# CNC nesting router for full plastic and board sheets

## Who needs it
Workshops that cut nested parts from plastic and wood sheet, in one or two shifts a day. They want to lay on a whole sheet and take off finished parts, with no second machine for drilling.

## What it must do
- Rout, drill and groove flat sheets held by vacuum.
- Take sheets of 3,050 x 2,050 mm, up to 80 mm thick and 400 kg, evenly spread.
- Reach the whole sheet with cutter and drills; dowel rows at 32 mm pitch.
- Work lying no higher than 1,050 mm, for loading by hand.

## Performance
- Traverse 70 m/min along and across, 20 m/min up and down; acceleration at least 3 m/s².
- Spindle 11 kW, 24,000 rpm, taper HSK-F63 (DIN 69893), tools to 5 kg.
- At least ten tools, changed automatically.
- Side load at the cutter up to 500 N; positioning within ±0.1 mm.

## Site
- Floor area 7.0 x 4.0 m, moving parts included; height 2.5 m without the extraction hose.
- Mass up to 4 t.
- Supply 3 x 400 V, 20 kW; air at 6 bar through R 1/2.
- Hall extraction: 250 mm hose, 3,400 m³/h. Vacuum pump pipe: 100 mm.
- Control cabinet, pump, spindle cooler and light barrier are separate floor units.
- Dust and chips everywhere; safety to EN ISO 19085-3.

## Business
- 100 machines a year, middle of the market: cost counts, but not ahead of speed.
- We are a machine builder with our own steel and sheet-metal shop. Casting patterns and injection moulds don't pay at this volume; simple forms do.
- Fitters are few: alignment must not depend on hand scraping.

The designer's answer:

## What the sheet and the speed ask for

The sheet fixes a table of 3,100 x 2,050 mm. Three load cases size the rest:

- 4,000 N spread over the table.
- 500 N sideways at the cutter, while an axis accelerates at 3 m/s².
- An axis running into its end stop.

I estimate the moving masses at 520 kg for the gantry, 180 kg for the carriage with hood and tool store, and 85 kg for the slide with spindle and drill block. Together that is 785 kg, to be weighed.

## Layout: what moves

| Question | Chosen | Weighed against it | Why that loses |
|---|---|---|---|
| Long travel | gantry over a fixed table | table moving under a fixed portal | the table alone sweeps 2 x 3.1 = 6.2 m, its load varies by 400 kg, and the vacuum pipes must follow it |
| Beam | carried at both ends | arm from one side | for the same section and length it bends 16 times as far (FL³/3EI against FL³/48EI) |
| X drive | rack and pinion | ball screw 40 x 40 | 70 m/min needs 1,750 rpm; a 4 m screw whips at about 400 to 600 |
| Holding | grooved grid under porous MDF | suction pods | pods can't carry small parts cut free anywhere |
| Tool store | disc travelling with the head | rack at the table's end | each change could cost 3 m of travel each way |

## A bed that is mostly air

Two 6 mm walls, 1,080 mm apart over their outsides, and seven bulkheads form a girder 675 mm deep. Side beams of 200 x 120 x 8 mm carry the X rails. Eight cross tubes of 100 x 150 x 6 mm carry the table. The most heavily loaded takes 4,000 x 475 / 3,100 = 613 N of sheet load over 1,980 mm and bends 5WL³/384EI = 0.03 mm. The grid's top is at 900 mm and a new spoilboard's at 925 mm.

The rails and racks need straight seats without scraping. Flat bars are welded on, then milled with a 4 mm land. Rail and rack lie against its two sides.

## Holding parts that are cut free

Four grid plates make four zones, each with its own valve. Grooves of 7 x 5 mm at 50 mm pitch spread the vacuum under the MDF. At 0.5 bar and a friction of 0.3, holding 500 N takes at least 500 / (0.3 x 0.05) = 33,000 mm², a part about 180 mm square. Smaller parts need a light last pass.

Four pneumatic pins locate the sheet. They rise 14 mm over a new spoilboard and sink 1 mm under the grid. An eccentric bush sets each one.

## Gantry and drives

The beam is a welded box 380 mm high and 280 mm deep. The 265 kg of carriage and slide at mid-span bend it by FL³/48EI = 2,600 x 2,224³ / (48 x 210,000 x 231 x 10⁶) = 0.012 mm. Bulkheads every 540 mm hold its section against twist.

The drill block lies to the rear of the spindle. On a beam of 2,920 mm in the middle of the bed, its Y row would stop about 185 mm short of the table's front edge, and its X row 55 mm. The beam is therefore 2,980 mm long and stands 160 mm toward the front, which takes the head 190 mm farther forward. At the rear the cutter still passes the table's edge by 85 mm.

| Axis | Needed | Motor gives, rated / peak | Speed |
|---|---|---|---|
| X | 785 x 3 + 500 = 2.9 kN | 3.8 / 7.2 kN, two motors | 3,500 rpm of 4,500 |
| Y | 265 x 3 + 500 = 1.3 kN | 1.9 / 3.6 kN | the same |
| Z | 90 x (9.8 + 3) + 500 = 1.7 kN | 2.7 / 7.5 kN | 2,000 rpm on a lead of 10 mm |

The beam with its rails weighs about 360 kg, and standing 160 mm toward the front it puts 360 x 160 / 2,224 = 26 kg more than half the gantry on the front rail. With the carriage at the front end of the beam, that side's X motor alone needs (286 + 265 x 1.14) x 3 + 500 x 1.14 = 2.3 kN. That is above its rated 1.9 kN, but its peak of 3.6 kN covers it while the axis accelerates.

The 30-tooth pinion moves 200 mm a turn behind a 10:1 gearbox. Its peak torque is 3,600 N x 31.8 mm = 115 Nm, and the gearbox takes 120 Nm. The amplifiers' 15 A, three times their rated current, could give about 180 Nm, so their limit must be set to 12 Nm at the motor. X runs on size 30 rails, Y and Z on size 25. The hanging slide, 90 kg with a 5 kg tool, needs 883 N x 10 mm / 2π = 1.4 Nm to hold, so the Z motor has a brake. It holds only through the belt, and should that break, the slide falls on hands at the tools. Before release a spring-applied brake must also act on the ball screw itself; the room for it has to be worked out.

Rubber buffers end each travel. The amplifiers brake an axis before it meets them at more than 0.2 m/s. That leaves ½ x 785 x 0.2² = 16 J, or about 8 J for each X buffer with the carriage at mid-span, and up to 12 J for one of them with the carriage at its front end.

## Tools under one hood

Spindle and drill block are bought units. Each sits on a round dowel and a diamond pin, so an exchange unit goes on in nearly the same place; it is set square before its screws are tightened. The drill block has ten vertical drills, four horizontal ones and a grooving saw.

The disc holds twelve tools in sprung forks and runs 300 mm to the spindle. A suction shoe surrounds the cutter. Above it the duct is 400 x 76 mm inside, so 3,400 m³/h rises at 31 m/s.

## Pieces and how they are made

| Family | Material | Process | What it asks of the shape |
|---|---|---|---|
| Bed, uprights, beam | S235 | laser, saw, bend, weld | flat plates and stock sections; only seats and the gearboxes' fits are milled |
| Covers, trays | DC01, 2 and 3 mm | laser, bend, powder | open folds |
| Carriage, slide and screw plates | 6061-T6 | milling | few set-ups |
| Rail carriers | C45 | saw, mill | one land for the rail |
| Grid plates | phenolic laminate | routing | round-ended feed channels |
| Tool forks | acetal | milling | flanks cut from both sides |
| Hood cap and ring | ABS | vacuum forming | 3° draft |
| Hood shell | ABS | hot bending | one wrapped sheet |
| Belt and pinion guards | PA12 | powder printing | no tool |

Rails, racks, ball screw, servos, gearboxes, cylinders, valves and energy chains are bought.

## Leads that follow three axes

The electric leads and coolant hoses enter at a low box on the bed's left end and run through the girder; the air comes in at a panel on the bed's front. The X chain lies in a trough behind the bed, the Y chain in a tray on the beam, and the Z chain rises through the hood's roof. One board on the head fuses and distributes 24 V and the bus, which saves leads in the chains.

## Building and servicing it

The bed is welded, machined and levelled, then gets valves, covers, rails and table. Gantry and head are built on trestles and rolled on from the end. The X blocks' screws are then tightened from below through holes in the side beams. Chains and hood come last.

Three grease strips serve the guides, racks and ball nut of the three main axes. A hood door reaches the tools, and the pedestal covers come off for the valves.

## Check against the brief

| Target | Verdict |
|---|---|
| Sheet 3,050 x 2,050 mm | met; a 2,070 mm wide board must be trimmed first |
| 80 mm thick | met: about 94 mm passes under the shoe's brush flange and screws; cutting through needs a cutter longer than the usual 40 mm |
| 400 kg | met, 0.03 mm sag in the cross tubes |
| Work height 1,050 mm | met, 925 mm |
| Cutter over the whole sheet | met |
| Drills over the whole sheet, 32 mm pitch | met; the last drill of the Y row passes the front edge by 7 mm |
| 70 and 20 m/min, 3 m/s² | met by calculation |
| Spindle, taper | met, bought to rating |
| 5 kg tools | to be tested in the forks, which let go at about 60 N; full braking on Y would pull with 5 x 3,600 / 265 = 68 N, so it must be limited |
| Ten tools | met, 12 |
| 500 N side load | met by the drives; deflection at the cutter to be tested |
| ±0.1 mm | to be tested |
| 7.0 x 4.0 m | met, 6.2 x 3.5 m with the hood at both ends of travel, and 3.9 m wide with its door open at the rear |
| Height 2.5 m | met, 2.25 m at the Z chain's highest |
| 4 t | met, 3.2 t estimated |
| Supply, air, extraction, pump pipe | connections met; peak power draw and the duct's pressure loss to be tested; spindle and axis motors are rated 11 + 3 x 2 + 1.5 = 18.5 kW before losses, so a power limit has to be worked out |
| EN ISO 19085-3 | to be assessed; the narrow gap between upright and fascia relies on the light barrier, whose distance must be worked out from the measured stopping time |
| 100 a year, no casting patterns or injection moulds | met |
| No hand scraping | met: milled seats with lands, and dowels |
| Dust and chips | rail tapes and wipers fitted; life of guides, racks and ball screw in two shifts to be calculated, then tested |
| Middle-market cost | not costed; parts and shop hours must be priced before release |

One more weak spot is the open hood door. I estimate that 60 N against its stop brings the ABS to 30 to 33 MPa of about 40. A strip behind the hinges spreads the load, and this needs a test. But 60 x 40 / 33 = 73 N would break the ABS, and a person leaning on the door pushes harder. The hinges must go on metal frames before release, one on the door and one round the doorway. The latter must be bolted to the carriage's steel hood bracket, or the push still runs through the ABS; frames and bracket have to be sized for it. The model below doesn't yet have the changes due before release: it still lacks the brake on the ball screw and the hinges' metal frames.

design.py (build123d, millimetres) builds the pieces and their assembly, and ends with product, the parts list, where each made piece names the folder of its shop programs. Its other words: bodies: what moves as one, the first standing still; joins: how the copies of a body hold; joints: a tree, each at 0 in the pose drawn; stops: copies that meet at the end of a range; couples: gears, screws, belts and cables; cables: drawn only; order: each copy with the way it comes from, and how far; show: about six seconds of the product at work; carries: the load of its use; yearly: how many are made in a year; spec: the ratings, loads, sizes and flows of such a product; drives: what moves each axis; tools: tool points with their payload; tolerances: datums, sizes and fits that matter, by piece. Part 1 of 7:

FILE: design.py
"""Three-axis gantry nesting router with a vacuum table, a hooded spindle, a drill block and a travelling disc magazine."""

import math
from collections import namedtuple
from functools import cache

from build123d import *


# ---------------------------------------------------------------- sizes

CLEAR = {3: 3.4, 4: 4.5, 5: 5.5, 6: 6.6, 8: 9, 10: 11}  # clearance holes
COUNTERBORE = {6: (11, 7), 8: (15, 9)}  # diameter, depth
PITCH = {3: 0.5, 4: 0.7, 5: 0.8, 6: 1, 8: 1.25, 10: 1.5, 24: 3}
PLAY, GUIDE_PLAY = 0.05, 0.02  # a side, where parts run and in the ball blocks
LEAD_IN = 0.5
SKIN, SKIN_R = 2, 2  # sheet covers and their inside bend radius
STOUT = 3  # long covers and troughs, and their inside bend radius
PLATE = 8  # welded plate
SKIM, FOOT_SKIM, FACE_SKIM = 1, 5, 4  # stock for milling; on the welded feet and beam, what stays beside a seat is its datum shoulder
BRACKET, BRACKET_R = 4, 4

# Table
TABLE_L, TABLE_W, TABLE_FRONT, GRID_TOP = 3100, 2050, -1045, 900
TABLE_Y = TABLE_FRONT + TABLE_W / 2
ZONE_L, ZONE_W, GRID_T = TABLE_L / 2, TABLE_W / 2, 30
GRID_PITCH, GROOVE, GROOVE_DEPTH, CORD_H = 50, 7, 5, 7  # the spoilboard squeezes the cord by 2
GRID_COLUMNS, GRID_ROWS = (-700, -250, 250, 700), (75, 525, 925)  # screws, from a zone's middle and its outer edge
PORT_ROW, PIPE_D, PIPE_WALL = 775, 63, 3
PIPE_LEAD, PIPE_LEAD_ANGLE = 4, 15  # the end that goes through the valve's O-ring has a lead-in to ISO 3601-2
FEED, FEED_DEPTH, FEED_X, FEED_Y = 14, 15, 675, (125, 975)  # four channels cross at the port: 8 x 14 x 15 = 1680 mm2
MDF_T = 25
WORK_SHEET = (3050, 2050, 4)  # the widest that the table takes
FASCIA_Z0, FASCIA_Z1 = 725, 868
FASCIA_COLUMNS, FASCIA_ROWS = (-685, -55, 555), (765, 842)  # screws, from the fascia's middle
FASCIA_SLIT, FASCIA_SLITS = (4, 20), (-580, 30, 580)  # in the upper edge, from the middle of the table
BUTTON_X, BUTTON_Z, BUTTON_D = -165, 799, 22
FIELD_PLATE = (180, 62, 1.5)

# Bed
BED_X0, BED_L, BED_TOP = -1080, 4480, 720
BED_X = BED_X0 + BED_L / 2
SIDE_Y, SIDE_W, SIDE_H, SIDE_WALL = 1190, 200, 120, 8
GIRDER_Y, GIRDER_Z0, WALL_T = 540, 45, 6  # the rear side mirrors the front
SOLE_W, SOLE_T, SOLE_Y = 100, 10, 520
GIRDER_WINDOW = (-480, 360, 300, 600)  # y0, y1, z0, z1
AIR_HOLE, TRUNK_HOLE = (-400, 400, 40), (1600, 400, 180)  # x, z, diameter
LEG_W, LEG_PITCH, LEG_Y = 620, 1555, 1065
LEG_X = [BED_X0 + LEG_W / 2 + k * LEG_PITCH for k in range(3)]
PEDESTAL_Y, PEDESTAL_D, PEDESTAL_R, PEDESTAL_Z0, PEDESTAL_H = 1092, 130, 23, 55, 543
PEDESTAL_SCREW_Y, PEDESTAL_SCREW_Z = 1000, (150, 520)
FOOT_Y, FOOT_Z, FOOT_W, FOOT_T = 995, 95, 120, 35
WEB_Y, WEB_WINDOW, WALL_WINDOW = 1040, (440, 190, 510), (400, 200, 500)  # width, z0, z1: behind each pedestal cover an arm reaches valves and cables
KEY_HOLE, KEY_HOLE_X = 12, BED_X - BED_L / 4  # the gantry is rolled over these, and its blocks' screws are tightened from below
CROSS_W, CROSS_H, CROSS_WALL, CROSS_Y = 100, 150, 6, 1035
CROSS_X = [zone + x for zone in (ZONE_L / 2, ZONE_L * 1.5) for x in GRID_COLUMNS]
MANIFOLD, MANIFOLD_WALL, MANIFOLD_L = 120, 5, 3530
MANIFOLD_Z = GIRDER_WINDOW[2] + MANIFOLD / 2
VALVE_BORE, VALVE_BOLTS, VALVE_PAD, VALVE_PAD_T = 50, (55, 30), (130, 90), 15
VACUUM_PORT, VACUUM_SWITCH_L = (44, 25), 50  # on the zone's side of the valve: from its axis, and z
SEAL_CORD, SEAL_DEPTH, SEAL_GROOVE, FLANGE_SEAL = 3, 2.3, 4.2, 56  # O-rings, squeezed by 23%
SPIGOT_D, SPIGOT_WALL, SPIGOT_L, CAP_T = 100, 3, 80, 4
LUG_X, LUG, LUG_R = (-375, 1585), (110, 60, 100), 9
BED_ISLAND_AT = (-280, 540)  # x, z
APRON_L, APRON_OUT, APRON_TOP, APRON_EDGE, APRON_LIP, APRON_SCREW_Z = (2630, 1850), 120, 702, 666, 25, 622
APRON_SCREWS = ([65 + 500 * k for k in range(6)], [75 + 425 * k for k in range(5)])
APRON_SLOT = 9  # the screws pass through slots along the bed, which their heads cover
CORD_Z, CORD_OUT, CORD_EYES = 640, 80, (40, 1120, 2200, 3280)  # an emergency pull cord runs under each apron
CORD_SWITCH_X, CORD_SWITCH_SCREWS, CORD_SCREW_Z = 4300, (-50, 50), 628
END_STOP_AT, END_STOP_BOX, END_STOP_SCREWS = (600, 100), (72, 60), (-24, 24)  # a stop button on the right tray, beyond the gantry's reach
TRAY_X, TRAY_L, TRAY_T, TRAY_H, TRAY_SCREW_Y = (-950, 3110), (940, 910), (SKIN, STOUT), 177, 1020
TRAY_SCREWS = ((60, 470, 880), (50, 240))
TRAY_EYE = (12, 70, 18)  # at the right tray's upper corners: diameter, from the end, from the top
TRAY_LIP, TRAY_LIP_IN, TRAY_RELIEF = 40, 40, (10, 4)  # folded down at the right tray's overhanging end: height, from each side, and its relief slots
PANEL_X, PANEL_W, PANEL_H, PANEL_Y, PANEL_D = -455, 293, 372, 1060, 135
STAY, STAY_AT = (30, 20), (116, -345)  # behind the panel: section, and y and z from its corner
PANEL_GAUGE, PANEL_KNOB, PANEL_SWITCH = (109, -55, 56), (57, -205, 44), (107, -205, 30)  # x, z, size
PANEL_SCREWS, UNIT_SCREWS = (40, 250), ((82, -165), (132, -165))
RATING_PLATE, RATING_AT = (95, 200, 1), (223, -173)
BOX_L, BOX_W, BOX_Y, BOX_H, BOX_T, BOX_FLANGE, BOX_RELIEF = 650, 500, -450, 613, 3, 36, 14
BOX_SCREWS = [(x, y) for x in (-350, -60) for y in (-228, 228)]
SOCKET_AT, SOCKET_CUT, SOCKET_SCREWS = ((-70, 400), (70, 400)), (36, 112), 65  # 24-pole heavy-duty housings
STOP_BUTTON_X, LID_Y = -570, 180
EARTH_Y, EARTH_Z = (120, 150, 180, 210), 500  # studs for the supply, the gantry, the carriage and the lid
COUPLING_AT, COUPLING_D = ((-20, 250), (20, 250)), 16  # coolant in and out
TRIM_T, TRIM_LIP = 1.5, 3  # edge trim in the cable holes
OUTRIGGER_X, OUTRIGGER, OUTRIGGER_TOP = (-400, 400, 1200), (60, 40, 6), 330
TROUGH_X0, TROUGH_L, TROUGH_W, TROUGH_H = -1020, 2400, 152, 80

# Guides: profile rails and ball blocks of sizes 30 and 25
Guide = namedtuple("Guide", "w h screw bore_d bore_depth pitch block_h")
GUIDE_30, GUIDE_25 = Guide(28, 26, 8, 14, 12, 80, 42), Guide(23, 22, 6, 11, 9, 60, 40)
TAPE_T, TAPE_EDGE = 0.3, 3.5
FLANGE_BLOCK_SCREWS, FLANGE_BLOCK_T = [(x, y) for x in (-26, 26) for y in (-36, 36)], 12
BLOCK_SCREWS, BLOCK_THREAD = [(x, y) for x in (-17.5, 17.5) for y in (-17.5, 17.5)], 8

# Rack drives: module 2, 30 teeth, helix 19.53 degrees
RACK_H, RACK_PITCH_LINE, RACK_SCREW_Y, RACK_SCREW_PITCH = 24, 22, 8, 160
PINION_LEAD, PINION_W, PINION_BORE, PINION_DROP = 200, 26, 22, 56
PINION_R = PINION_LEAD / math.tau
PINION_SHRINK = 0.04  # about 160 MPa on 22 x 20 carries 350 Nm by friction, three times the peak; the key only backs it up
WASHER_D, WASHER_T, WASHER_SINK = 30, 5, 18
GEAR_RATIO, GEARBOX_H, GEARBOX_PILOT, GEARBOX_FLANGE, GEARBOX_PCD = 10, 108, 80, 10, 145
MESH_SET = 1  # each way: the gearbox slides toward its rack to set the backlash
CUP_R, CUP_WALL, CUP_OPEN, CUP_SCREW_X, CUP_EAR_T = 39.5, 3, 26, 50, 5  # pinion guards
KEY, KEY_L, KEY_TOP = 6, 22, 12  # DIN 6885 on a shaft of 19
SERVO_PILOT, SERVO_PCD, SERVO_SHAFT, SERVO_FLAT, SERVO_FLANGE = 95, 115, 19, 8.5, 12
HUB_SCREW_AT = (-14, -6, 91)
SERVO_L, BRAKE_SERVO_L = 210, 265
PLUG_X, PLUG_Y, PLUG_Z, PLUG_L, SIGNAL_PLUG_L = 17, 69, 140, 85, 42

# X axis
RAIL_Y, X_RAIL_L, X_RACK_L = 1112, 4320, 4160
SEAT_L, SEAT_Y0, SEAT_Y1, SEAT_T, SEAT_LAND = BED_L / 2, -73, 27, 20, 4  # in two lengths
SEAT_TOP = BED_TOP + SEAT_T
X_RACK_Y = -49  # the rack's back, from the rail
X_PINION_Y = X_RACK_Y - RACK_PITCH_LINE - PINION_R
X_BLOCK_X = 180
STOP_BRACKET_X, STOP_BRACKET_Y = SEAT_L / 2 - 40, (0, -58)
X_BUFFER, X_BUFFER_Z, X_BUFFER_FACE = (45, 50), 72, -10
STOP_BRACKET_T, LAND_GAP, BRACKET_SCREW_X = 20, 42, 16  # 25 kN on the buffer pulls each M10 with 17 kN
BRACKET_PROFILE = [(-38, 0), (26, 0), (26, STOP_BRACKET_T), (X_BUFFER_FACE, STOP_BRACKET_T), (X_BUFFER_FACE, 100), (-24, 100), (-38, 60)]
SMALL_BUFFER, BUFFER_STUD = (30, 30), 8

# Gantry
GANTRY_X = -458
FOOT_UNDER = SEAT_TOP + GUIDE_30.block_h
UPRIGHT_FOOT_T, UPRIGHT_H, UPRIGHT_BACK, UPRIGHT_FRONT = 15, 408, 46, -200
KNEE_X, KNEE_Z, KNEE_FRONT, SHOULDER_X = 242, 70, -118, 117
RIB_FOOT_X, RIB_TOP_X, RIB_R = 151.5, 84, 12
BRACE_Z, BRACE_NODE_Z, BRACE_FOOT_X, BRACE_FRONT = 258, (203, 186), 160, -172
CABLE_SLOT_Y, CABLE_SLOT = -150, (150, 70)
TOP_HALF, TOP_FRONT, TOP_SCREWS = SHOULDER_X + 4, -215, [(x, -202) for x in (-55, 55)]  # these screws draw an upright up to the beam before it is welded
UPRIGHT_STOP, UPRIGHT_STOP_Y = (20, 40, 15), 1290  # under the beam: it sets the upright square
TIE_D, TIES = 17, [((-22, -177, 335), (-0.4, -0.3, -1)), ((-56, -200, 255), (-0.3, 0, -1)), ((-83, -190, 125), (0, 0, -1))]  # cable ties on the front X motor's lead: place and way
FOOT_SCREWS = [(x, y) for x in (-55, 55) for y in (-163, -188)]
GREASE, GREASE_SCREWS, GREASE_NIPPLES, GREASE_DEPTH, GREASE_AT = (20, 24, 76), (-30, -6), (-18, 10, 26), 9, (12, 58)
GREASE_OUTLET, OUTLET_DEPTH, FITTING_L = 8, 7, 10  # M6 ports for tube 4
DIVIDER, DIVIDER_SCREWS = (20, 70, 40), (-25, 25)  # progressive grease dividers behind carriage and slide
BEAM_H, BEAM_L, BEAM_Y, BEAM_BACK, BEAM_FACE, BEAM_FACE_T = 380, 2980, -160, -128, 152, 11  # its middle stands toward the front, so that the drills reach the table's front edge
BLOCK_SEAT = (130, -45)  # where the milled seats of the X blocks begin; their flanges lie against that edge
GANTRY_EARTH, CARRIAGE_EARTH = (-90, 50), (60, 60)
BEAM_Z = FOOT_UNDER + UPRIGHT_H + PLATE + BEAM_H / 2
BEAM_BULKHEAD_Y = [540 * k for k in range(-2, 3)]
END_TAB_X, END_TAB_Z, END_NOTCH_X, END_NOTCH_Z = 198, 108, 148, 132
Y_RAIL_Z, Y_RAIL_L, Y_RACK_L, Y_RACK_X = 160, 2970, 2720, 112
Y_SEAT_Z = Y_RAIL_Z - GUIDE_25.w / 2  # the rails lie against this edge
RACK_SEAT_L, RACK_SEAT_T, RACK_SEAT_Y = Y_RACK_L / 2, 10, (-20, 10)  # in two lengths
Y_TRAY_X, Y_TRAY_H, Y_TRAY_END_SCREWS = (-164, 12), 20, (1120, 1280)
CHAIN_GUIDE_SCREW, CHAIN_GUIDE_GAP, CHAIN_GUIDE_ROW = 65, 2, range(-1600, 741, 468)
Y_CABLE_HOLE = (-52, 920, 94, 110)  # x, y, width, length
SENSOR_Y, SENSOR_DROP, SENSOR_T, SENSOR_OUT = -140, 51, 5, 60
SENSOR_L, ELBOW_L, ELBOW_TURN = 82, 38, 35
FLAG, FLAG_X = (40, 5, 12), -750  # the home switch passes it at 2

# Energy chains: width, radius, fixed run, moving run
Chain = namedtuple("Chain", "width radius fixed moving")
X_CHAIN, Y_CHAIN, Z_CHAIN = Chain(140, 125, 1980, 300), Chain(104, 125, 1225, 1045), Chain(68, 150, 72, 225)
CHAIN_H, CHAIN_SIDE, CHAIN_BAR, CHAIN_LINK, CHAIN_END, CHAIN_LAP, CHAIN_TONGUE, CHAIN_FLOOR, CHAIN_SCREW = 50, 8, 5, 56, 50, 25, 26, 4, 15
X_CHAIN_AT = (-700, 1425, OUTRIGGER_TOP + STOUT + CHAIN_H / 2 + X_CHAIN.radius)
Y_CHAIN_AT = (-564, -485, BEAM_Z + BEAM_H / 2 + STOUT + CHAIN_H / 2 + Y_CHAIN.radius)

# Carriage, from its back, at the height of its buffers
CARRIAGE_X, CARRIAGE_Y, CARRIAGE_Z = GANTRY_X + BEAM_FACE + GUIDE_25.block_h, 520, BEAM_Z - 10
CARRIAGE_T, CARRIAGE_HALF, CARRIAGE_Z0, CARRIAGE_Z1, Y_BLOCK_Y = 20, 200, -200, 400, 155
STRIKER, STRIKER_SCREW_Y = (30, 40), 170
Y_MOTOR_Y, DRIVE_BOX_L, DRIVE_BOX_W, DRIVE_BOX_H, DRIVE_BOX_T, DRIVE_BOX_R, DRIVE_FLANGE_T = 60, 234, 210, 125, 6, 9, 12
Y_PINION_X = GANTRY_X + Y_RACK_X - RACK_PITCH_LINE - PINION_R - CARRIAGE_X
DRIVE_Z = BEAM_Z + BEAM_H / 2 + RACK_SEAT_T + GUIDE_30.block_h - CARRIAGE_Z
DRIVE_SCREWS = [(y, z) for y in (-80, 80) for z in (28, 103)]
CHAIN_BRACKET_SCREWS = [(y, 100) for y in (-75, -35)]
HEAD_GREASE_AT, Y_DIVIDER_Z, Y_GREASE_Y = (-170, 60), 90, 12  # the strip on the rear of the Y drive's box feeds the Y and Z axes
HOOD_BRACKET_T, HOOD_EDGE_SCREWS, HOOD_SCREW_Y, HOOD_SCREW_Z = 5, (-80, 60, 200), 325, (240, 310, 380)
HOOD_STRIP = (10, 30, 200)
CARRIER_Y, CARRIER_W, CARRIER_D, Z_RAIL_L = 90, 40, 80, 680
CARRIER_SCREWS, CARRIER_TOP_SCREWS = (-110, -40, 100, 230, 350), (37, 57)
CARRIER_DOWELS, PIN_DOWEL, DOWEL_HOLE = (-75, 290), (8, 32), 14
HEAD_Z, HEAD_T, HEAD_X0, HEAD_X1, HEAD_Y0, HEAD_Y1 = CARRIAGE_Z0 + Z_RAIL_L, 35, -35, 48, -215, 130
SCREW_X, SCREW_D, SCREW_LEAD = 82, 25, 10
FIXED_BEARING, BEARING_SHOULDER, STEADY_BEARING, STEADY_CLEAR = (20, 47, 14), 40, (17, 40, 12), 33
STEADY_BORE = STEADY_BEARING[1] - 0.02  # N7
BEARING_CAP_D, BEARING_CAP_T, BEARING_CAP_PCD, BEARING_NIP = 68, 8, 58, 0.4  # the bearings stand proud, so that the cap clamps them
STEADY_Z, STEADY_T, STEADY_HALF, STEADY_SCREW_Y, STEADY_ROWS = -40, 40, 65, 45, (10, 30)  # 8.3 kN on its buffers pulls the upper screws with 7.7 kN each
NUT_Z, NUT_BLOCK_H, NUT_BLOCK_HALF, NUT_D, NUT_PCD, Z_BUFFER_Y = 70, 50, 64, 40, 51, 49  # nut to DIN 69051 form B
NUT_BLOCK_SCREWS = [(y, z) for y in (-45, 45) for z in (12, 38)]
Z_MOTOR_Y, MOTOR_PLATE_T, MOTOR_PLATE_SCREWS = 185, 12, [(x, y) for x in (-14, 14) for y in (62, 114)]
PULLEY_D, PULLEY_HUB, PULLEY_W, BELT_W, BELT_T = 56.15, 10, 22, 15, 2  # HTD 5M, 36 teeth
GUARD_R, GUARD_H, GUARD_WALL, GUARD_SCREW_Y = 36.5, 42, 2.4, (51, 128)
Z_CHAIN_Y = -185
Z_CHAIN_AT = (SCREW_X + HEAD_X0 - CHAIN_H / 2 + Z_CHAIN.radius, Z_CHAIN_Y, HEAD_Z + HEAD_T + 20)

# Z slide, from the lower edge of its back
SLIDE_X, SLIDE_Z = CARRIAGE_T + CARRIER_D + GUIDE_25.block_h, -228
SLIDE_T, SLIDE_HALF, SLIDE_H, WING_Y, WING_H, Z_BLOCK_Z = 25, 125, 400, 375, 240, (113, 323)
SPINDLE_X, SPINDLE_NOSE, SPINDLE_FOOT_T, DOWEL_D, DOWEL_L, DOWEL_IN = 85, -100, 15, 10, 30, 18
DIAMOND_D, DIAMOND_LAND, DIAMOND_W, DIAMOND_PRESS = 9.9, 2.5, 8, 0.04  # spindle and drill block each sit on a round dowel and a diamond pin, whose lands stand across the line between the two
SPINDLE_SCREWS, SPINDLE_DOWELS = [(y, z) for y in (-85, 85) for z in (30, 160, 260)], [(-85, 210), (85, 210)]
SPINDLE_PORTS = [(80, y, 488) for y in (-44, -15, 5, 25, 45)] + [(80, y, 462) for y in (5, 25)]  # power and thermistor, sensors, coolant in and out, release air, seal air, taper blow-off
SPINDLE_PLUG_TILT = 15  # its lead rises clear of the magazine's arm when the slide is down
Z_DIVIDER_Z, Z_GREASE_HOLE = 220, (-111, 180)
HSK_D, HSK_TAPER, HSK_BORE, HOLDER_L = 63, (38, 35.5, 25), 26, 75  # HSK-F63 to DIN 69893
HSK_GROOVE_Z, HSK_GROOVE_D, HSK_GROOVE_W, HSK_FLANK, HSK_APEX = -18, 55, 3.75, 30, 25.65  # its 60 degree groove, 72.3 over pins of 7
CUTTER_D, CUTTER_OUT, SHRINK = 12, 40, 0.02
# The drill block advances as a whole, which leaves its drills above the cutter's tip; a piston then calls each one down singly
DRILLS_Y, DRILLS_Z, DRILLS_H, DRILL_PITCH, QUILL_END = 205, -40, 200, 32, -45
DRILLS_STROKE, PISTON_STROKE, SLEEVE_END, DRILL_STEM, HEAD_STEM = 50, 60, -25, 14, 26
DRILLS_SCREWS, DRILLS_DOWELS = [(y, z) for y in (20, 150) for z in (220, 265)], [(20, 242), (150, 242)]
QUILLS = [(40 + DRILL_PITCH * k, 25) for k in range(6)] + [(40, 25 + DRILL_PITCH * k) for k in range(1, 5)]
DRILLS_MOTOR, DRILLS_SOCKET, DRILLS_BUS = (130, 87), (185, 87, 300), (220, 110, DRILLS_H)
DRILL_GEAR_AT, DRILL_GEAR_R, GEAR_T, GEAR_GAP, HEAD_SHAFT = (168, 75), 34, 10, 0.2, 8  # the motor's gear meshes with the fifth drill's and with the three heads'
CROSS_HEADS, CROSS_HEAD_Z, SAW_AT, SAW_D = ((118, 75), (208, 105)), -95, (138, 115, -65), 125
Z_BRACKET_SCREWS = [(-112, 375), (-88, 375)]

# Magazine
ARM_Y, ARM_W, ARM_H, ARM_Z, ARM_L = -169, 60, 100, 72, 872  # 810 N/mm sideways at the parked disc
ARM_SCREWS, ARM_DOWELS = [(y, z) for y in (-16, 16) for z in (-36, 36)], (-18, 18)
FORKS, FORK_R, FORK_T, FORK_SCREWS, DISC_R, DISC_T, DISC_PCD, DISC_PILOT = 12, 165, 8, (100, 116), 125, 10, 44, 20
FORK_DOWEL, FORK_DOWEL_AT, FORK_DOWEL_ZONE, FORK_SEAT, FORK_SNAP, FORK_PLAY = (4, 16), (108, 14), 0.08, 29, 1, 0.2
FORK_SLIT, FORK_SLIT_Y, FORK_ROOT = 4, 19, -40  # two slits free the fingers back to their roots
MAGAZINE_STROKE, TOOL_CHANGE_Z, SOFT_LIMIT = 300, 280, 10  # at the controller's limit of 320 the spindle's nose is 15 over the stored tapers
DISC_X = SLIDE_X + SLIDE_T + SPINDLE_X + FORK_R + MAGAZINE_STROKE
DISC_Z = SLIDE_Z + SPINDLE_NOSE + TOOL_CHANGE_Z + HSK_GROOVE_Z + FORK_T / 2
RUNNER_X, RUNNER_L, RUNNER_FACE, CYLINDER_CAP = DISC_X + 77, 120, 65, 30
RUNNER_SCREWS = [(x, z) for x in (-20, 40) for z in (-25, 25)]
CYLINDER_SCREWS = [(x, z) for x in (-MAGAZINE_STROKE - 75, 75) for z in (-18, 18)]
SHELF_Z, SHELF_T, INDEX_PILOT, INDEX_BOLTS = 2, 6, 64, 36
INDEX_SOCKETS = [(x, -45, 162) for x in (-9, 9)]  # logic and bus, power
ISLAND_X, ISLAND_SCREWS, ISLAND_SOCKET = 165, (-50, 50), (35, -56, 20)
BOARD_X, BOARD, BOARD_LIFT = 308, (110, 70, 1.6), 10
BOARD_RISE = 11  # above the middle of its cover: the cores fan out between the grommets and the plugs
BOARD_SCREWS = [(x, y) for x in (-50, 50) for y in (-30, 30)]
BOARD_COVER, BOARD_COVER_WALL, BOARD_COVER_EAR, COVER_EAR_T, COVER_NOTCHES = (130, 100, 40), 2.5, 74, 4, (-33, -11, 11, 33)
NOTCH_W, NOTCH_H, LEAD_D, LEAD_Z = 12, 24, 6, 15.5  # the leads leave downward, through grommets

# Hood, from the floor under the centre of its nose
HOOD_X, HOOD_R, HOOD_BACK, HOOD_CORNER, HOOD_T, HOOD_OPENING = 330, 420, 565, 60, 5, 250
RING_Z0, RING_NECK, RING_KNEE, RING_Z1, RING_INSET = 1174, 1214, 1252, 1266, 33
CAP_Z0, CAP_KNEE, CAP_NECK, CAP_Z1, CAP_INSET, CAP_EDGE_R = 1862, 1876, 1966, 2000, 42, 9
CAP_WALL, RING_WALL, DRAFT, KNEE_R, KNEE_LAP = 4.5, 4.8, 3, 15, 6
CAP_STEP_Z, CAP_STEP = 1935, 20
BAND_H, BAND_T, BRUSH_T = 38, 4, 6
BAND_SCREW_X, BAND_SCREW_TURN = (-420, -140), (-50, 0, 50)
WINDOW_Z0, WINDOW_Z1, WINDOW_X0, WINDOW_X1, WINDOW_T, WINDOW_LAP = 1338, 1802, -366, -92, 4, 24
WINDOW_END, DOORWAY, DOOR_LAP = -30, (-445, -75, 1310, 1810), 15  # on the rear side the window ends at a service door
HINGE_X, HINGE_OUT, HINGE_Z, HINGE_SCREWS, DOOR_SWING = -462, 12, (1380, 1740), [(x, z) for x in (-26, 26) for z in (-15, 15)], 90
HINGE_STRIP = (30, 4, 460)  # inside the shell: it spreads the push of the open door
LOCK_Z, LOCK_X, ARMATURE_X, LOCK_SCREWS, HANDLE_X, HANDLE_SCREWS = 1560, -48, -100, (-20, 20), -140, (-50, 50)
SKIRT_Z, SKIRT_FLARE, SKIRT_NOSE_FLARE, SKIRT_BACK_FLARE, TUFT, TUFT_DEPTH, REAR_BRUSH_X = 931, 94, 131, 16, 26, 6, 72
STUB_AT, STUB_D, STUB_WALL, STUB_L, STUB_FLANGE_T = (95, -100), 250, 2, 85, 3
DUCT_X, DUCT_Y, DUCT_Z0, DUCT_Z1 = (-267, 133), (-185, -105, 175), 1100, 1880
HANGER_EAR, HANGER_SCREW, HANGER_Z, HANGER_ROWS, HANGER_EARTH_Z = 30, 16, (-50, 80), (-34, 34), 66  # the duct is screwed to the magazine's arm, and carries the hood's roof
SHOE_Z0, SHOE_BACK, SHOE_SIDE, SHOE_KNEE, SHOE_BENDS, SHOE_RIM = 1025, -121, 161, 228, (250, 120, 100), 6
SHOE_MOUTH, SHOE_NECK, SHOE_BRUSH_PCD, SHOE_BRUSH_T = 200, 150, 226, 3
DUCT_SCREWS, CLINCH_HOLE = [(x, y) for x in (-246, 112) for y in (-125, 125)], 6.4
ROOF_SLOT = (-220, -228, -142)  # x of its end, y0, y1
HOSE_Z, HOSE_RIB, HOSE_PITCH = 2040, 2.5, 28
HOSE_PATH = [(0, 0, 55), (62, 0, 185), (230, 0, 242), (440, 0, 188), (645, 0, 143), (830, -10, 275), (912, -25, 555), (955, -45, 915), (1002, -86, 1490)]

# Stops, from the pin's axis
PIN_D, PIN_L, PIN_STROKE, PIN_THREAD, PIN_PASSAGE, BUSH_D, BUSH_L, BUSH_OFFSET = 16, 96, 40, 16, 17.5, 26, 50, 0.5  # down, a pin is 1 under the grid; up, 14 over a new spoilboard
BUSH_FLANGE_D, BUSH_FLANGE_T, BUSH_GROOVE_D, BUSH_GROOVE_W, BUSH_PLAY = 42, 13, 23, 6.4, 0.02
STOP_Z, STOP_H, STOP_HALF, STOP_BACK, STOP_REACH, STOP_WING = 801, 67, 18, -21, 34, -42
STOP_SCREWS, STOP_CYLINDER_BOLTS, STOP_CYLINDER_L = [(-31, 23), (-31, 55)], 11, 77
STOP_PORTS = (STOP_Z - STOP_CYLINDER_L + 7, STOP_Z - 7)  # air lifts the pin, and pulls it down while the sheet bears on it
STOP_ROWS = (TABLE_FRONT + TABLE_W + PIN_D / 2 + 0.5, 820)  # the end pin meets any sheet over 200 wide that lies at the rear pins
STOP_X = [CROSS_X[k] - CROSS_W / 2 - STOP_REACH for k in (1, 3, 6, 0)]
STOP_NOTCH = (-90, 30, 92)  # in the rear edge bar, for a spanner: x0, x1, height

X_RANGE = [BED_X - SEAT_L / 2 - STOP_BRACKET_X + X_BUFFER_FACE + X_BUFFER[1] + KNEE_X - GANTRY_X, BED_X + SEAT_L / 2 + STOP_BRACKET_X - X_BUFFER_FACE - X_BUFFER[1] - KNEE_X - GANTRY_X]
Y_RANGE = [BEAM_Y + side * (BEAM_L / 2 - CARRIAGE_HALF - SMALL_BUFFER[1]) - CARRIAGE_Y for side in (-1, 1)]
Z_RANGE = [STEADY_Z + STEADY_T + SMALL_BUFFER[1] - NUT_Z, HEAD_Z - SMALL_BUFFER[1] - NUT_Z - NUT_BLOCK_H]

# ---------------------------------------------------------------- features

RIGHT, LEFT, BACK, FRONT, UP, DOWN = (1, 0, 0), (-1, 0, 0), (0, 1, 0), (0, -1, 0), (0, 0, 1), (0, 0, -1)
BOTH = (-1, 1)
CUT = Mode.SUBTRACT
ON_Z = (Align.CENTER, Align.CENTER, Align.MIN)


def row(length, pitch):
    """Evenly pitched places, centred on a length."""
    count = int(length / pitch + 0.5) if length % pitch == 0 else int(length // pitch) + 1
    return [(k - (count - 1) / 2) * pitch for k in range(count)]


def circle_of(pcd, count, start=0):
    return [(pcd / 2 * math.cos(a), pcd / 2 * math.sin(a)) for a in (math.radians(start + 360 * k / count) for k in range(count))]


def square_of(half):
    return [(x, y) for x in (-half, half) for y in (-half, half)]


def outline(points):
    """A face through (x, y) or (x, y, corner radius)."""
    marks = []
    for before, here, after in zip([points[-1], *points], points, [*points[1:], points[0]]):
        corner, radius = Vector(here[:2]), here[2] if len(here) > 2 else 0
        a, b = (Vector(before[:2]) - corner).normalized(), (Vector(after[:2]) - corner).normalized()
        half = math.radians(a.get_angle(b)) / 2
        reach = radius / math.tan(half)
        marks.append([corner + a * reach, corner + (a + b).normalized() * (radius / math.sin(half) - radius), corner + b * reach] if radius else [corner])
    edges = []
    for mark, following in zip(marks, [*marks[1:], marks[0]]):
        edges += [Edge.make_three_point_arc(*mark)] if len(mark) > 1 else []
        edges += [Edge.make_line(mark[-1], following[0])] if (mark[-1] - following[0]).length > 1e-6 else []
    return Face(Wire(edges))


def oblong(x0, x1, y0, y1, radius=0):
    return outline([(x0, y0, radius), (x1, y0, radius), (x1, y1, radius), (x0, y1, radius)])


def fold(points, thickness, radius):
    """The section of a bent sheet: one face runs through the points, the sheet lies to their left. A third number is that bend's own inside radius."""
    ways = [(Vector(b[:2]) - Vector(a[:2])).normalized() for a, b in zip(points, points[1:])]
    near, far = [], []
    for point, a, b in zip(points, [ways[0], *ways], [*ways, ways[-1]]):
        inside, turn = point[2] if len(point) > 2 else radius, a.cross(b).Z
        across = Vector(point[:2]) + Vector(-a.Y - b.Y, a.X + b.X) * (thickness / (1 + a.dot(b)))
        near.append((*point[:2], inside + thickness * (turn > 0) if abs(turn) > 1e-9 else 0))
        far.append((across.X, across.Y, inside + thickness * (turn < 0) if abs(turn) > 1e-9 else 0))
    return outline(near + far[::-1])


def along_x(sketch, x0, x1, mode=Mode.ADD):
    """Extrudes a sketch in y and z."""
    extrude(Plane.YZ.offset(x0) * sketch, x1 - x0, dir=RIGHT, mode=mode)


def along_y(sketch, y0, y1, mode=Mode.ADD):
    """Extrudes a sketch in x and z."""
    extrude(Plane.XZ.offset(-y0) * sketch, y1 - y0, dir=BACK, mode=mode)


def along_z(sketch, z0, z1, mode=Mode.ADD):
    extrude(Plane.XY.offset(z0) * sketch, z1 - z0, dir=UP, mode=mode)


def block(x0, x1, y0, y1, z0, z1, mode=Mode.ADD):
    along_z(oblong(x0, x1, y0, y1), z0, z1, mode)


def rounds(d, length, starts, way, mode=Mode.ADD):
    with Locations(*[Plane(start, z_dir=way).location for start in starts]):
        Cylinder(d / 2, length, align=ON_Z, mode=mode)


def holes(d, depth, starts, way):
    rounds(d, depth, starts, way, CUT)


def screw_seats(size, depth, starts, way):
    """Counterbored clearance holes."""
    holes(CLEAR[size], depth, starts, way)
    holes(*COUNTERBORE[size], starts, way)


def turned(profile, mode=Mode.ADD, at=Location()):
    """Revolves (radius, z) about z."""
    revolve(at * (Plane.XZ * outline(profile)), Axis.Z.located(at), mode=mode)


def led_bore(d, z0, z1, x=0, y=0):
    """A bore with a lead-in at z1."""
    lead = math.copysign(LEAD_IN, z1 - z0)
    turned([(0, z0), (d / 2, z0), (d / 2, z1 - lead), (d / 2 + LEAD_IN, z1), (0, z1)], CUT, Pos(x, y))


def led_slot(d, play, z0, z1, at):
    """A bore drawn out along y, with a lead-in at z1."""
    slot = at * oblong(-d / 2, d / 2, -d / 2 - play, d / 2 + play, d / 2)
    along_z(slot, z0, z1, CUT)
    extrude(Pos(0, 0, z1 - LEAD_IN) * slot, LEAD_IN, dir=UP, taper=-45, mode=CUT)


def box_section(w, h, wall):
    """Cold-formed hollow section, centred."""
    return Face(oblong(-w / 2, w / 2, -h / 2, h / 2, 1.5 * wall).outer_wire(), [oblong(wall - w / 2, w / 2 - wall, wall - h / 2, h / 2 - wall, wall / 2).outer_wire()])


def hexagon(flats):
    return outline(circle_of(flats / math.cos(math.pi / 6), 6))


def going(way, points, frames=(Location(),)):
    """Places for screws that go in along a way."""
    return [frame * Plane(point, z_dir=-Vector(way)).location for frame in frames for point in points]


def tapped(d, depth, starts, way, male=False, pitch=None):
    """The threads of a bought part."""
    return [{"male": male, "d": d, "pitch": pitch or PITCH[d], "from": list(start), "to": list(Vector(start) + Vector(way) * depth)} for start in starts]


# ---------------------------------------------------------------- bed

APRON_HOLES = [x0 + x for x0, screws in zip((-BED_L / 2, APRON_L[0] - BED_L / 2), APRON_SCREWS) for x in screws]
TRAY_HOLES = [x0 + x for x0, screws in zip(TRAY_X, TRAY_SCREWS) for x in screws]
PANEL_SCREW_Y = 35
CORD_HOLES = [(x, CORD_Z) for x in CORD_EYES] + [(CORD_SWITCH_X + x, CORD_SCREW_Z) for x in CORD_SWITCH_SCREWS]
KEY_HOLE_Y = sorted({y for _, y in FLANGE_BLOCK_SCREWS})


def side_beam(front):
    """Box section under an X rail, from the middle of its outer top edge."""
    with BuildPart() as beam:
        along_x(Pos(SIDE_W / 2, -SIDE_H / 2) * box_section(SIDE_W, SIDE_H, SIDE_WALL), -BED_L / 2, BED_L / 2)
        holes(6, SIDE_WALL, [(x, 0, APRON_SCREW_Z - BED_TOP) for x in APRON_HOLES], BACK)
        holes(6, SIDE_WALL, [(x - BED_L / 2, 0, z - BED_TOP) for x, z in CORD_HOLES], BACK)
        holes(KEY_HOLE, SIDE_H, [((KEY_HOLE_X - BED_X) * (1 if front else -1), SIDE_Y - RAIL_Y + y, 0) for y in KEY_HOLE_Y], DOWN)
        holes(6, SIDE_WALL, [((x - BED_X) * (1 if front else -1), SIDE_Y - TRAY_SCREW_Y, 0) for x in TRAY_HOLES], DOWN)
        if front:
            holes(6, SIDE_WALL, [(PANEL_X + x - BED_X, SIDE_Y - PANEL_Y + PANEL_SCREW_Y, -SIDE_H) for x in PANEL_SCREWS], UP)
    return beam.part


@cache
def make_front_beam():
    return side_beam(True)


@cache
def make_rear_beam():
    return side_beam(False)


@cache
def make_beam_cap():
    with BuildPart() as cap:
        along_z(oblong(3 - SIDE_W / 2, SIDE_W / 2 - 3, 3 - SIDE_H / 2, SIDE_H / 2 - 3, 9), 0, CAP_T)
    return cap.part


def service_window(size, z):
    """In x and z, from the height z."""
    w, z0, z1 = size
    return oblong(-w / 2, w / 2, z0 - z, z1 - z, 60)


def bed_wall(hole, screws=()):
    with BuildPart() as wall:
        block(-BED_L / 2, BED_L / 2, -WALL_T / 2, WALL_T / 2, 0, BED_TOP - GIRDER_Z0)
        holes(hole[2], WALL_T, [(hole[0] - BED_X, -WALL_T / 2, hole[1] - GIRDER_Z0)], BACK)
        for x in LEG_X:
            along_y(Pos(x - BED_X) * service_window(WALL_WINDOW, GIRDER_Z0), -WALL_T / 2, WALL_T / 2, CUT)
        if screws:
            holes(5, WALL_T, [(BED_ISLAND_AT[0] - BED_X + x, -WALL_T / 2, BED_ISLAND_AT[1] - GIRDER_Z0) for x in screws], BACK)
    return wall.part


@cache
def make_front_wall():
    return bed_wall(AIR_HOLE, ISLAND_SCREWS)


@cache
def make_rear_wall():
    return bed_wall(TRUNK_HOLE)


@cache
def make_sole_bar():
    with BuildPart() as bar:
        Box(BED_L, SOLE_W, SOLE_T, align=ON_Z)
    return bar.part


@cache
def make_bulkhead():
    y0, y1, z0, z1 = GIRDER_WINDOW
    with BuildPart() as plate:
        block(-PLATE / 2, PLATE / 2, WALL_T - GIRDER_Y, GIRDER_Y - WALL_T, 0, BED_TOP - GIRDER_Z0)
        along_x(oblong(y0, y1, z0 - GIRDER_Z0, z1 - GIRDER_Z0, 50), -PLATE / 2, PLATE / 2, CUT)
    return plate.part


@cache
def make_leg_cheek():
    """From the girder's wall out under a side beam."""
    out, notch, top = GIRDER_Y - LEG_Y, GIRDER_Y - SIDE_Y + SIDE_W, BED_TOP - GIRDER_Z0
    with BuildPart() as cheek:
        along_x(outline([(0, 0), (0, top), (notch, top), (notch, top - SIDE_H, 4), (out, top - SIDE_H), (out, 0)]), -PLATE / 2, PLATE / 2)
        holes(5, PLATE, [(-PLATE / 2, GIRDER_Y - PEDESTAL_SCREW_Y, z - GIRDER_Z0) for z in PEDESTAL_SCREW_Z], RIGHT)
    return cheek.part


@cache
def make_leg_web():
    """Between a leg's cheeks, from its foot plate up to the side beam: it takes the gantry's thrust."""
    half, z = LEG_W / 2 - PLATE, FOOT_Z + FOOT_T
    with BuildPart() as web:
        block(-half, half, 0, WALL_T, 0, BED_TOP - SIDE_H - z)
        along_y(service_window(WEB_WINDOW, z), 0, WALL_T, CUT)
    return web.part


@cache
def make_foot_plate():
    with BuildPart() as plate:
        Box(LEG_W - 2 * PLATE, FOOT_W, FOOT_T, align=ON_Z)
        holes(24, FOOT_T, [(0, 0, 0)], UP)
    return plate.part


@cache
def make_levelling_foot():
    with BuildPart() as foot:
        turned([(0, 0), (60, 0), (60, 10), (22, 26), (12, 26), (12, 160), (0, 160)])
        along_z(hexagon(17), 160, 175)
    return foot.part


GRID_SCREW_Y = [TABLE_Y + side * (ZONE_W - y) for side in BOTH for y in GRID_ROWS]


@cache
def make_cross_tube():
    with BuildPart() as tube:
        along_y(Pos(0, CROSS_H / 2) * box_section(CROSS_W, CROSS_H, CROSS_WALL), -CROSS_Y, CROSS_Y)
        holes(6, CROSS_WALL, [(0, y, CROSS_H) for y in GRID_SCREW_Y], DOWN)
        holes(6, CROSS_WALL, [(-CROSS_W / 2, at + y, STOP_Z + z - BED_TOP) for at in STOP_ROWS for y, z in STOP_SCREWS], RIGHT)
    return tube.part


FASCIA_HOLES = [(x, z) for x in FASCIA_COLUMNS for z in FASCIA_ROWS]


@cache
def make_front_edge_bar():
    with BuildPart() as bar:
        block(-TABLE_L / 2, TABLE_L / 2, 0, PLATE, 0, CROSS_H)
        holes(5, PLATE, [(side * (x - ZONE_L / 2), 0, z - BED_TOP) for side in BOTH for x, z in FASCIA_HOLES], BACK)
        holes(BUTTON_D + 0.5, PLATE, [(side * (BUTTON_X - ZONE_L / 2), 0, BUTTON_Z - BED_TOP) for side in BOTH], BACK)
    return bar.part


@cache
def make_rear_edge_bar():
    """It backs the rear stops."""
    x0, x1, top = STOP_NOTCH
    with BuildPart() as bar:
        block(-TABLE_L / 2, TABLE_L / 2, 0, PLATE, 0, CROSS_H)
        for x in STOP_X[:3]:
            along_y(Pos(x - TABLE_L / 2) * oblong(x0, x1, -top, top, 10), 0, PLATE, CUT)
    return bar.part


@cache
def make_rail_seat():
    """Rail and rack lie against the two sides of the land."""
    with BuildPart() as seat:
        block(-SEAT_L / 2, SEAT_L / 2, SEAT_Y0, SEAT_Y1, -SEAT_T, 0)
        block(-SEAT_L / 2, SEAT_L / 2, X_RACK_Y, -GUIDE_30.w / 2, 0, SEAT_LAND)
        holes(8, 13, [(x, 0, 0) for x in row(SEAT_L, GUIDE_30.pitch)], DOWN)
        holes(10, SEAT_T, [(side * (STOP_BRACKET_X - BRACKET_SCREW_X), y, 0) for side in BOTH for y in STOP_BRACKET_Y], DOWN)
        holes(KEY_HOLE, SEAT_T + SEAT_LAND, [(0, KEY_HOLE_Y[0], SEAT_LAND)], DOWN)
        holes(6, 12, [(x, X_RACK_Y - RACK_SCREW_Y, 0) for x in row(SEAT_L, RACK_SCREW_PITCH)], DOWN)
    return seat.part


ZONE_X = (ZONE_L / 2, ZONE_L * 1.5)
VALVE_HOLES = [(x * VALVE_BOLTS[0], z * VALVE_BOLTS[1]) for x, z in square_of(1)]


@cache
def make_manifold():
    with BuildPart() as tube:
        along_x(box_section(MANIFOLD, MANIFOLD, MANIFOLD_WALL), 0, MANIFOLD_L)
        holes(VALVE_BORE, MANIFOLD, [(x - BED_X0, -MANIFOLD / 2, 0) for x in ZONE_X], BACK)
    return tube.part


@cache
def make_valve_pad():
    """From its face; the threads are blind, so that no air passes them."""
    w, h = VALVE_PAD
    with BuildPart() as pad:
        block(-w / 2, w / 2, 0, VALVE_PAD_T, -h / 2, h / 2)
        holes(VALVE_BORE, VALVE_PAD_T, [(0, 0, 0)], BACK)
        holes(6, 8, [(x, 0, z) for x, z in VALVE_HOLES], BACK)
    return pad.part


STAY_L = PANEL_X + PANEL_W - STOUT - BED_X0 - LEG_W


@cache
def make_panel_stay():
    """From its free end."""
    with BuildPart() as bar:
        block(-STAY_L, 0, -STAY[0] / 2, STAY[0] / 2, -STAY[1] / 2, STAY[1] / 2)
        holes(6, 12, [(0, 0, 0)], LEFT)
    return bar.part


@cache
def make_home_flag():
    with BuildPart() as flag:
        Box(*FLAG, align=(Align.CENTER, Align.MAX, Align.MIN))
    return flag.part


def edge_trim(hole, depth):
    """Lines a hole through a plate that lies between z = 0 and depth."""
    grown = lambda by: Face(hole.outer_wire().offset_2d(by))
    with BuildPart() as trim:
        along_z(hole, 0, depth)
        for z in (-TRIM_T, depth):
            along_z(grown(TRIM_LIP), z, z + TRIM_T)
        along_z(grown(-TRIM_T), -TRIM_T, depth + TRIM_T, CUT)
    return trim.part


@cache
def make_trunk_trim():
    return edge_trim(Face(Wire.make_circle(TRUNK_HOLE[2] / 2)), WALL_T)


@cache
def make_air_trim():
    return edge_trim(Face(Wire.make_circle(AIR_HOLE[2] / 2)), WALL_T)


def manifold_end(bore):
    half = MANIFOLD / 2 - 2
    with BuildPart() as cap:
        along_z(oblong(-half, half, -half, half, 6), 0, CAP_T)
        if bore:
            holes(bore, CAP_T, [(0, 0, 0)], UP)
    return cap.part


@cache
def make_manifold_cap():
    return manifold_end(0)


@cache
def make_manifold_flange():
    return manifold_end(SPIGOT_D - 2 * SPIGOT_WALL)


def pipe(d, wall, length):
    with BuildPart() as tube:
        Cylinder(d / 2, length, align=ON_Z)
        Cylinder(d / 2 - wall, length, align=ON_Z, mode=CUT)
    return tube.part


@cache
def make_pump_spigot():
    return pipe(SPIGOT_D, SPIGOT_WALL, SPIGOT_L)


@cache
def make_transport_lug():
    w, d, h = LUG
    with BuildPart() as lug:
        along_y(fold([(-w / 2, h), (-w / 2, 0), (w / 2, 0), (w / 2, h)], WALL_T, LUG_R), -d, 0)
    return lug.part


TROUGH_SCREW_Y = 45


@cache
def make_outrigger():
    w, h, wall = OUTRIGGER
    with BuildPart() as tube:
        along_y(Pos(0, -h / 2) * box_section(w, h, wall), GIRDER_Y - X_CHAIN_AT[1], TROUGH_W / 2)
        holes(6, wall, [(0, side * TROUGH_SCREW_Y, 0) for side in BOTH], DOWN)
    return tube.part


def chain_screws(chain, run):
    """The two screws of a chain's end: along the run, across it."""
    return [(run - CHAIN_END + CHAIN_SCREW, side * (chain.width / 2 - 22)) for side in BOTH]


@cache
def make_chain_trough():
    """From the middle of the X chain's bend."""
    x0, half = TROUGH_X0 - X_CHAIN_AT[0], TROUGH_W / 2
    with BuildPart() as trough:
        along_x(fold([(-half, TROUGH_H), (-half, 0), (half, 0), (half, TROUGH_H)], STOUT, STOUT), x0, x0 + TROUGH_L)
        holes(CLEAR[6], STOUT, [(x - X_CHAIN_AT[0], side * TROUGH_SCREW_Y, 0) for x in OUTRIGGER_X for side in BOTH], UP)
        holes(CLEAR[6], STOUT, [(x, y, 0) for x, y in chain_screws(X_CHAIN, X_CHAIN.fixed)], UP)
    return trough.part


# ---------------------------------------------------------------- bed covers


@cache
def make_pedestal_cover():
    half = LEG_W / 2 + SKIN
    with BuildPart() as cover:
        along_z(fold([(-half, PEDESTAL_D), (-half, 0), (half, 0), (half, PEDESTAL_D)], SKIN, PEDESTAL_R), 0, PEDESTAL_H)
        holes(CLEAR[5], 2 * half, [(-half, PEDESTAL_Y - PEDESTAL_SCREW_Y, z - PEDESTAL_Z0) for z in PEDESTAL_SCREW_Z], RIGHT)
    return cover.part


def apron(which):
    """From its left end, at the height of its row of screws."""
    top, edge, start = APRON_TOP - APRON_SCREW_Z, APRON_EDGE - APRON_SCREW_Z, sum(APRON_L[:which])
    with BuildPart() as sheet:
        along_x(fold([(0, -10), (0, top), (-APRON_OUT, edge), (-APRON_OUT, edge - APRON_LIP)], STOUT, STOUT), 0.5, APRON_L[which] - 0.5)
        with BuildSketch(Plane.XZ):
            with Locations(*[(x, 0) for x in APRON_SCREWS[which]]):
                SlotOverall(APRON_SLOT, CLEAR[6])
        extrude(amount=STOUT, mode=CUT)
        holes(CLEAR[6], STOUT, [(x - start, 0, z - APRON_SCREW_Z) for x, z in CORD_HOLES if 0 < x - start < APRON_L[which]], FRONT)
    return sheet.part


@cache
def make_long_apron():
    return apron(0)


@cache
def make_short_apron():
    return apron(1)

def chip_tray(which):
    half, length, t = -TABLE_FRONT, TRAY_L[which], TRAY_T[which]
    with BuildPart() as tray:
        along_x(fold([(-half, TRAY_H), (-half, 0), (half, 0), (half, TRAY_H)], t, t), 0, length)
        holes(CLEAR[6], t, [(x, side * TRAY_SCREW_Y, 0) for x in TRAY_SCREWS[which] for side in BOTH], UP)
        if which:
            along_y(outline([(length, 30), (length, TRAY_H), (length - 60, TRAY_H)]), -half, half, CUT)
            root, lip = length - TRAY_RELIEF[0], half - TRAY_LIP_IN
            block(root, length, -lip - TRAY_RELIEF[1], lip + TRAY_RELIEF[1], 0, t, CUT)
            along_y(fold([(length, t - TRAY_LIP), (length, t), (root, t)], t, t), -lip, lip)
            holes(CLEAR[5], t, [(END_STOP_AT[0] + x, -half, END_STOP_AT[1]) for x in END_STOP_SCREWS], BACK)
            holes(TRAY_EYE[0], 2 * half, [(length - TRAY_EYE[1], -half, TRAY_H - TRAY_EYE[2])], BACK)
    return tray.part


@cache
def make_left_tray():
    return chip_tray(0)


@cache
def make_right_tray():
    return chip_tray(1)


def fascia(side):
    """From the middle of its face, at the button's height."""
    with BuildPart() as sheet:
        block(0.5 - ZONE_L / 2, ZONE_L / 2 - 0.5, 0, SKIN, FASCIA_Z0 - BUTTON_Z, FASCIA_Z1 - BUTTON_Z)
        holes(CLEAR[5], SKIN, [(side * x, 0, z - BUTTON_Z) for x, z in FASCIA_HOLES], BACK)
        holes(BUTTON_D + 0.5, SKIN, [(side * BUTTON_X, 0, 0)], BACK)
        (w, depth), top = FASCIA_SLIT, FASCIA_Z1 - BUTTON_Z
        for x in [slit + side * ZONE_L / 2 for slit in FASCIA_SLITS if slit * side < 0]:
            block(x - w / 2, x + w / 2, 0, SKIN, top - depth, top, CUT)
    return sheet.part


@cache
def make_left_fascia():
    return fascia(1)


@cache
def make_right_fascia():
    return fascia(-1)


@cache
def make_field_plate():
    w, h, t = FIELD_PLATE
    with BuildPart() as plate:
        along_y(oblong(-w / 2, w / 2, -h / 2, h / 2, 2), -t, 0)
        holes(BUTTON_D + 0.5, t, [(0, 0, 0)], FRONT)
    return plate.part


def panel_button(head):
    with BuildPart() as button:
        turned([(0, -45), (9, -45), (9, -24), (BUTTON_D / 2, -24), (BUTTON_D / 2, 0), *head])
    return button.part


@cache
def make_field_button():
    return panel_button([(15, 0), (14, 4), (10, 4), (10, 5.5), (0, 6)])


MUSHROOM = [(15, 0), (15, 10), (9, 10), (9, 18), (20, 18), (20, 26), (12, 31), (0, 32)]


@cache
def make_stop_button():
    return panel_button(MUSHROOM)


@cache
def make_end_stop_box():
    """From the middle of its back."""
    w, d = END_STOP_BOX
    with BuildPart() as box:
        along_z(oblong(-w / 2, w / 2, -w / 2, w / 2, 6), 0, d)
        holes(5, 10, [(x, 0, 0) for x in END_STOP_SCREWS], UP)
    return box.part


@cache
def make_end_stop_button():
    with BuildPart() as button:
        turned([(0, 0), *MUSHROOM])
    return button.part


@cache
def make_cord_switch():
    """From the apron's web, at the cord's height; the cord leaves toward -x."""
    with BuildPart() as switch:
        along_y(oblong(-60, 60, -20, 20, 4), -6, 0)
        along_y(oblong(-36, 36, -20, 20, 4), -CORD_OUT - 16, -6)
        rounds(16, 24, [(-36, -CORD_OUT, 0)], LEFT)
        rounds(16, 8, [(0, -CORD_OUT, -20)], DOWN)  # reset button
        holes(CLEAR[6], 6, [(x, 0, CORD_SCREW_Z - CORD_Z) for x in CORD_SWITCH_SCREWS], FRONT)
    return switch.part


@cache
def make_cord_eye():
    with BuildPart() as eye:
        turned([(0, -12), (3, -12), (3, 0), (6, 0), (6, 4), (4, 6), (4, CORD_OUT - 7), (0, CORD_OUT - 7)])
        along_x(Pos(0, CORD_OUT) * Face(Wire.make_circle(11)), -4.5, 4.5)
        holes(12, 9, [(-4.5, 0, CORD_OUT)], RIGHT)
    return eye.part


@cache
def make_air_panel():
    """From its upper left corner."""
    size = PANEL_SWITCH[2] / 2 + 0.5
    with BuildPart() as panel:
        along_x(fold([(60, 0), (0, 0), (0, -12)], STOUT, STOUT), 0, PANEL_W - 8)
        along_z(fold([(0, 0), (PANEL_W, 0), (PANEL_W, PANEL_D)], STOUT, STOUT), -PANEL_H, -12)
        holes(CLEAR[6], STOUT, [(x, PANEL_SCREW_Y, 0) for x in PANEL_SCREWS], DOWN)
        holes(CLEAR[5], STOUT, [(x, 0, z) for x, z in UNIT_SCREWS], BACK)
        holes(CLEAR[6], STOUT, [(PANEL_W, *STAY_AT)], LEFT)
        for x, z, d in (PANEL_GAUGE, PANEL_KNOB):
            holes(d + 1, STOUT, [(x, 0, z)], BACK)
        along_y(Pos(*PANEL_SWITCH[:2]) * oblong(-size, size, -size, size, 1), 0, STOUT, CUT)
    return panel.part


@cache
def make_rating_plate():
    w, h, t = RATING_PLATE
    with BuildPart() as plate:
        along_y(oblong(-w / 2, w / 2, -h / 2, h / 2, 2), -t, 0)
    return plate.part
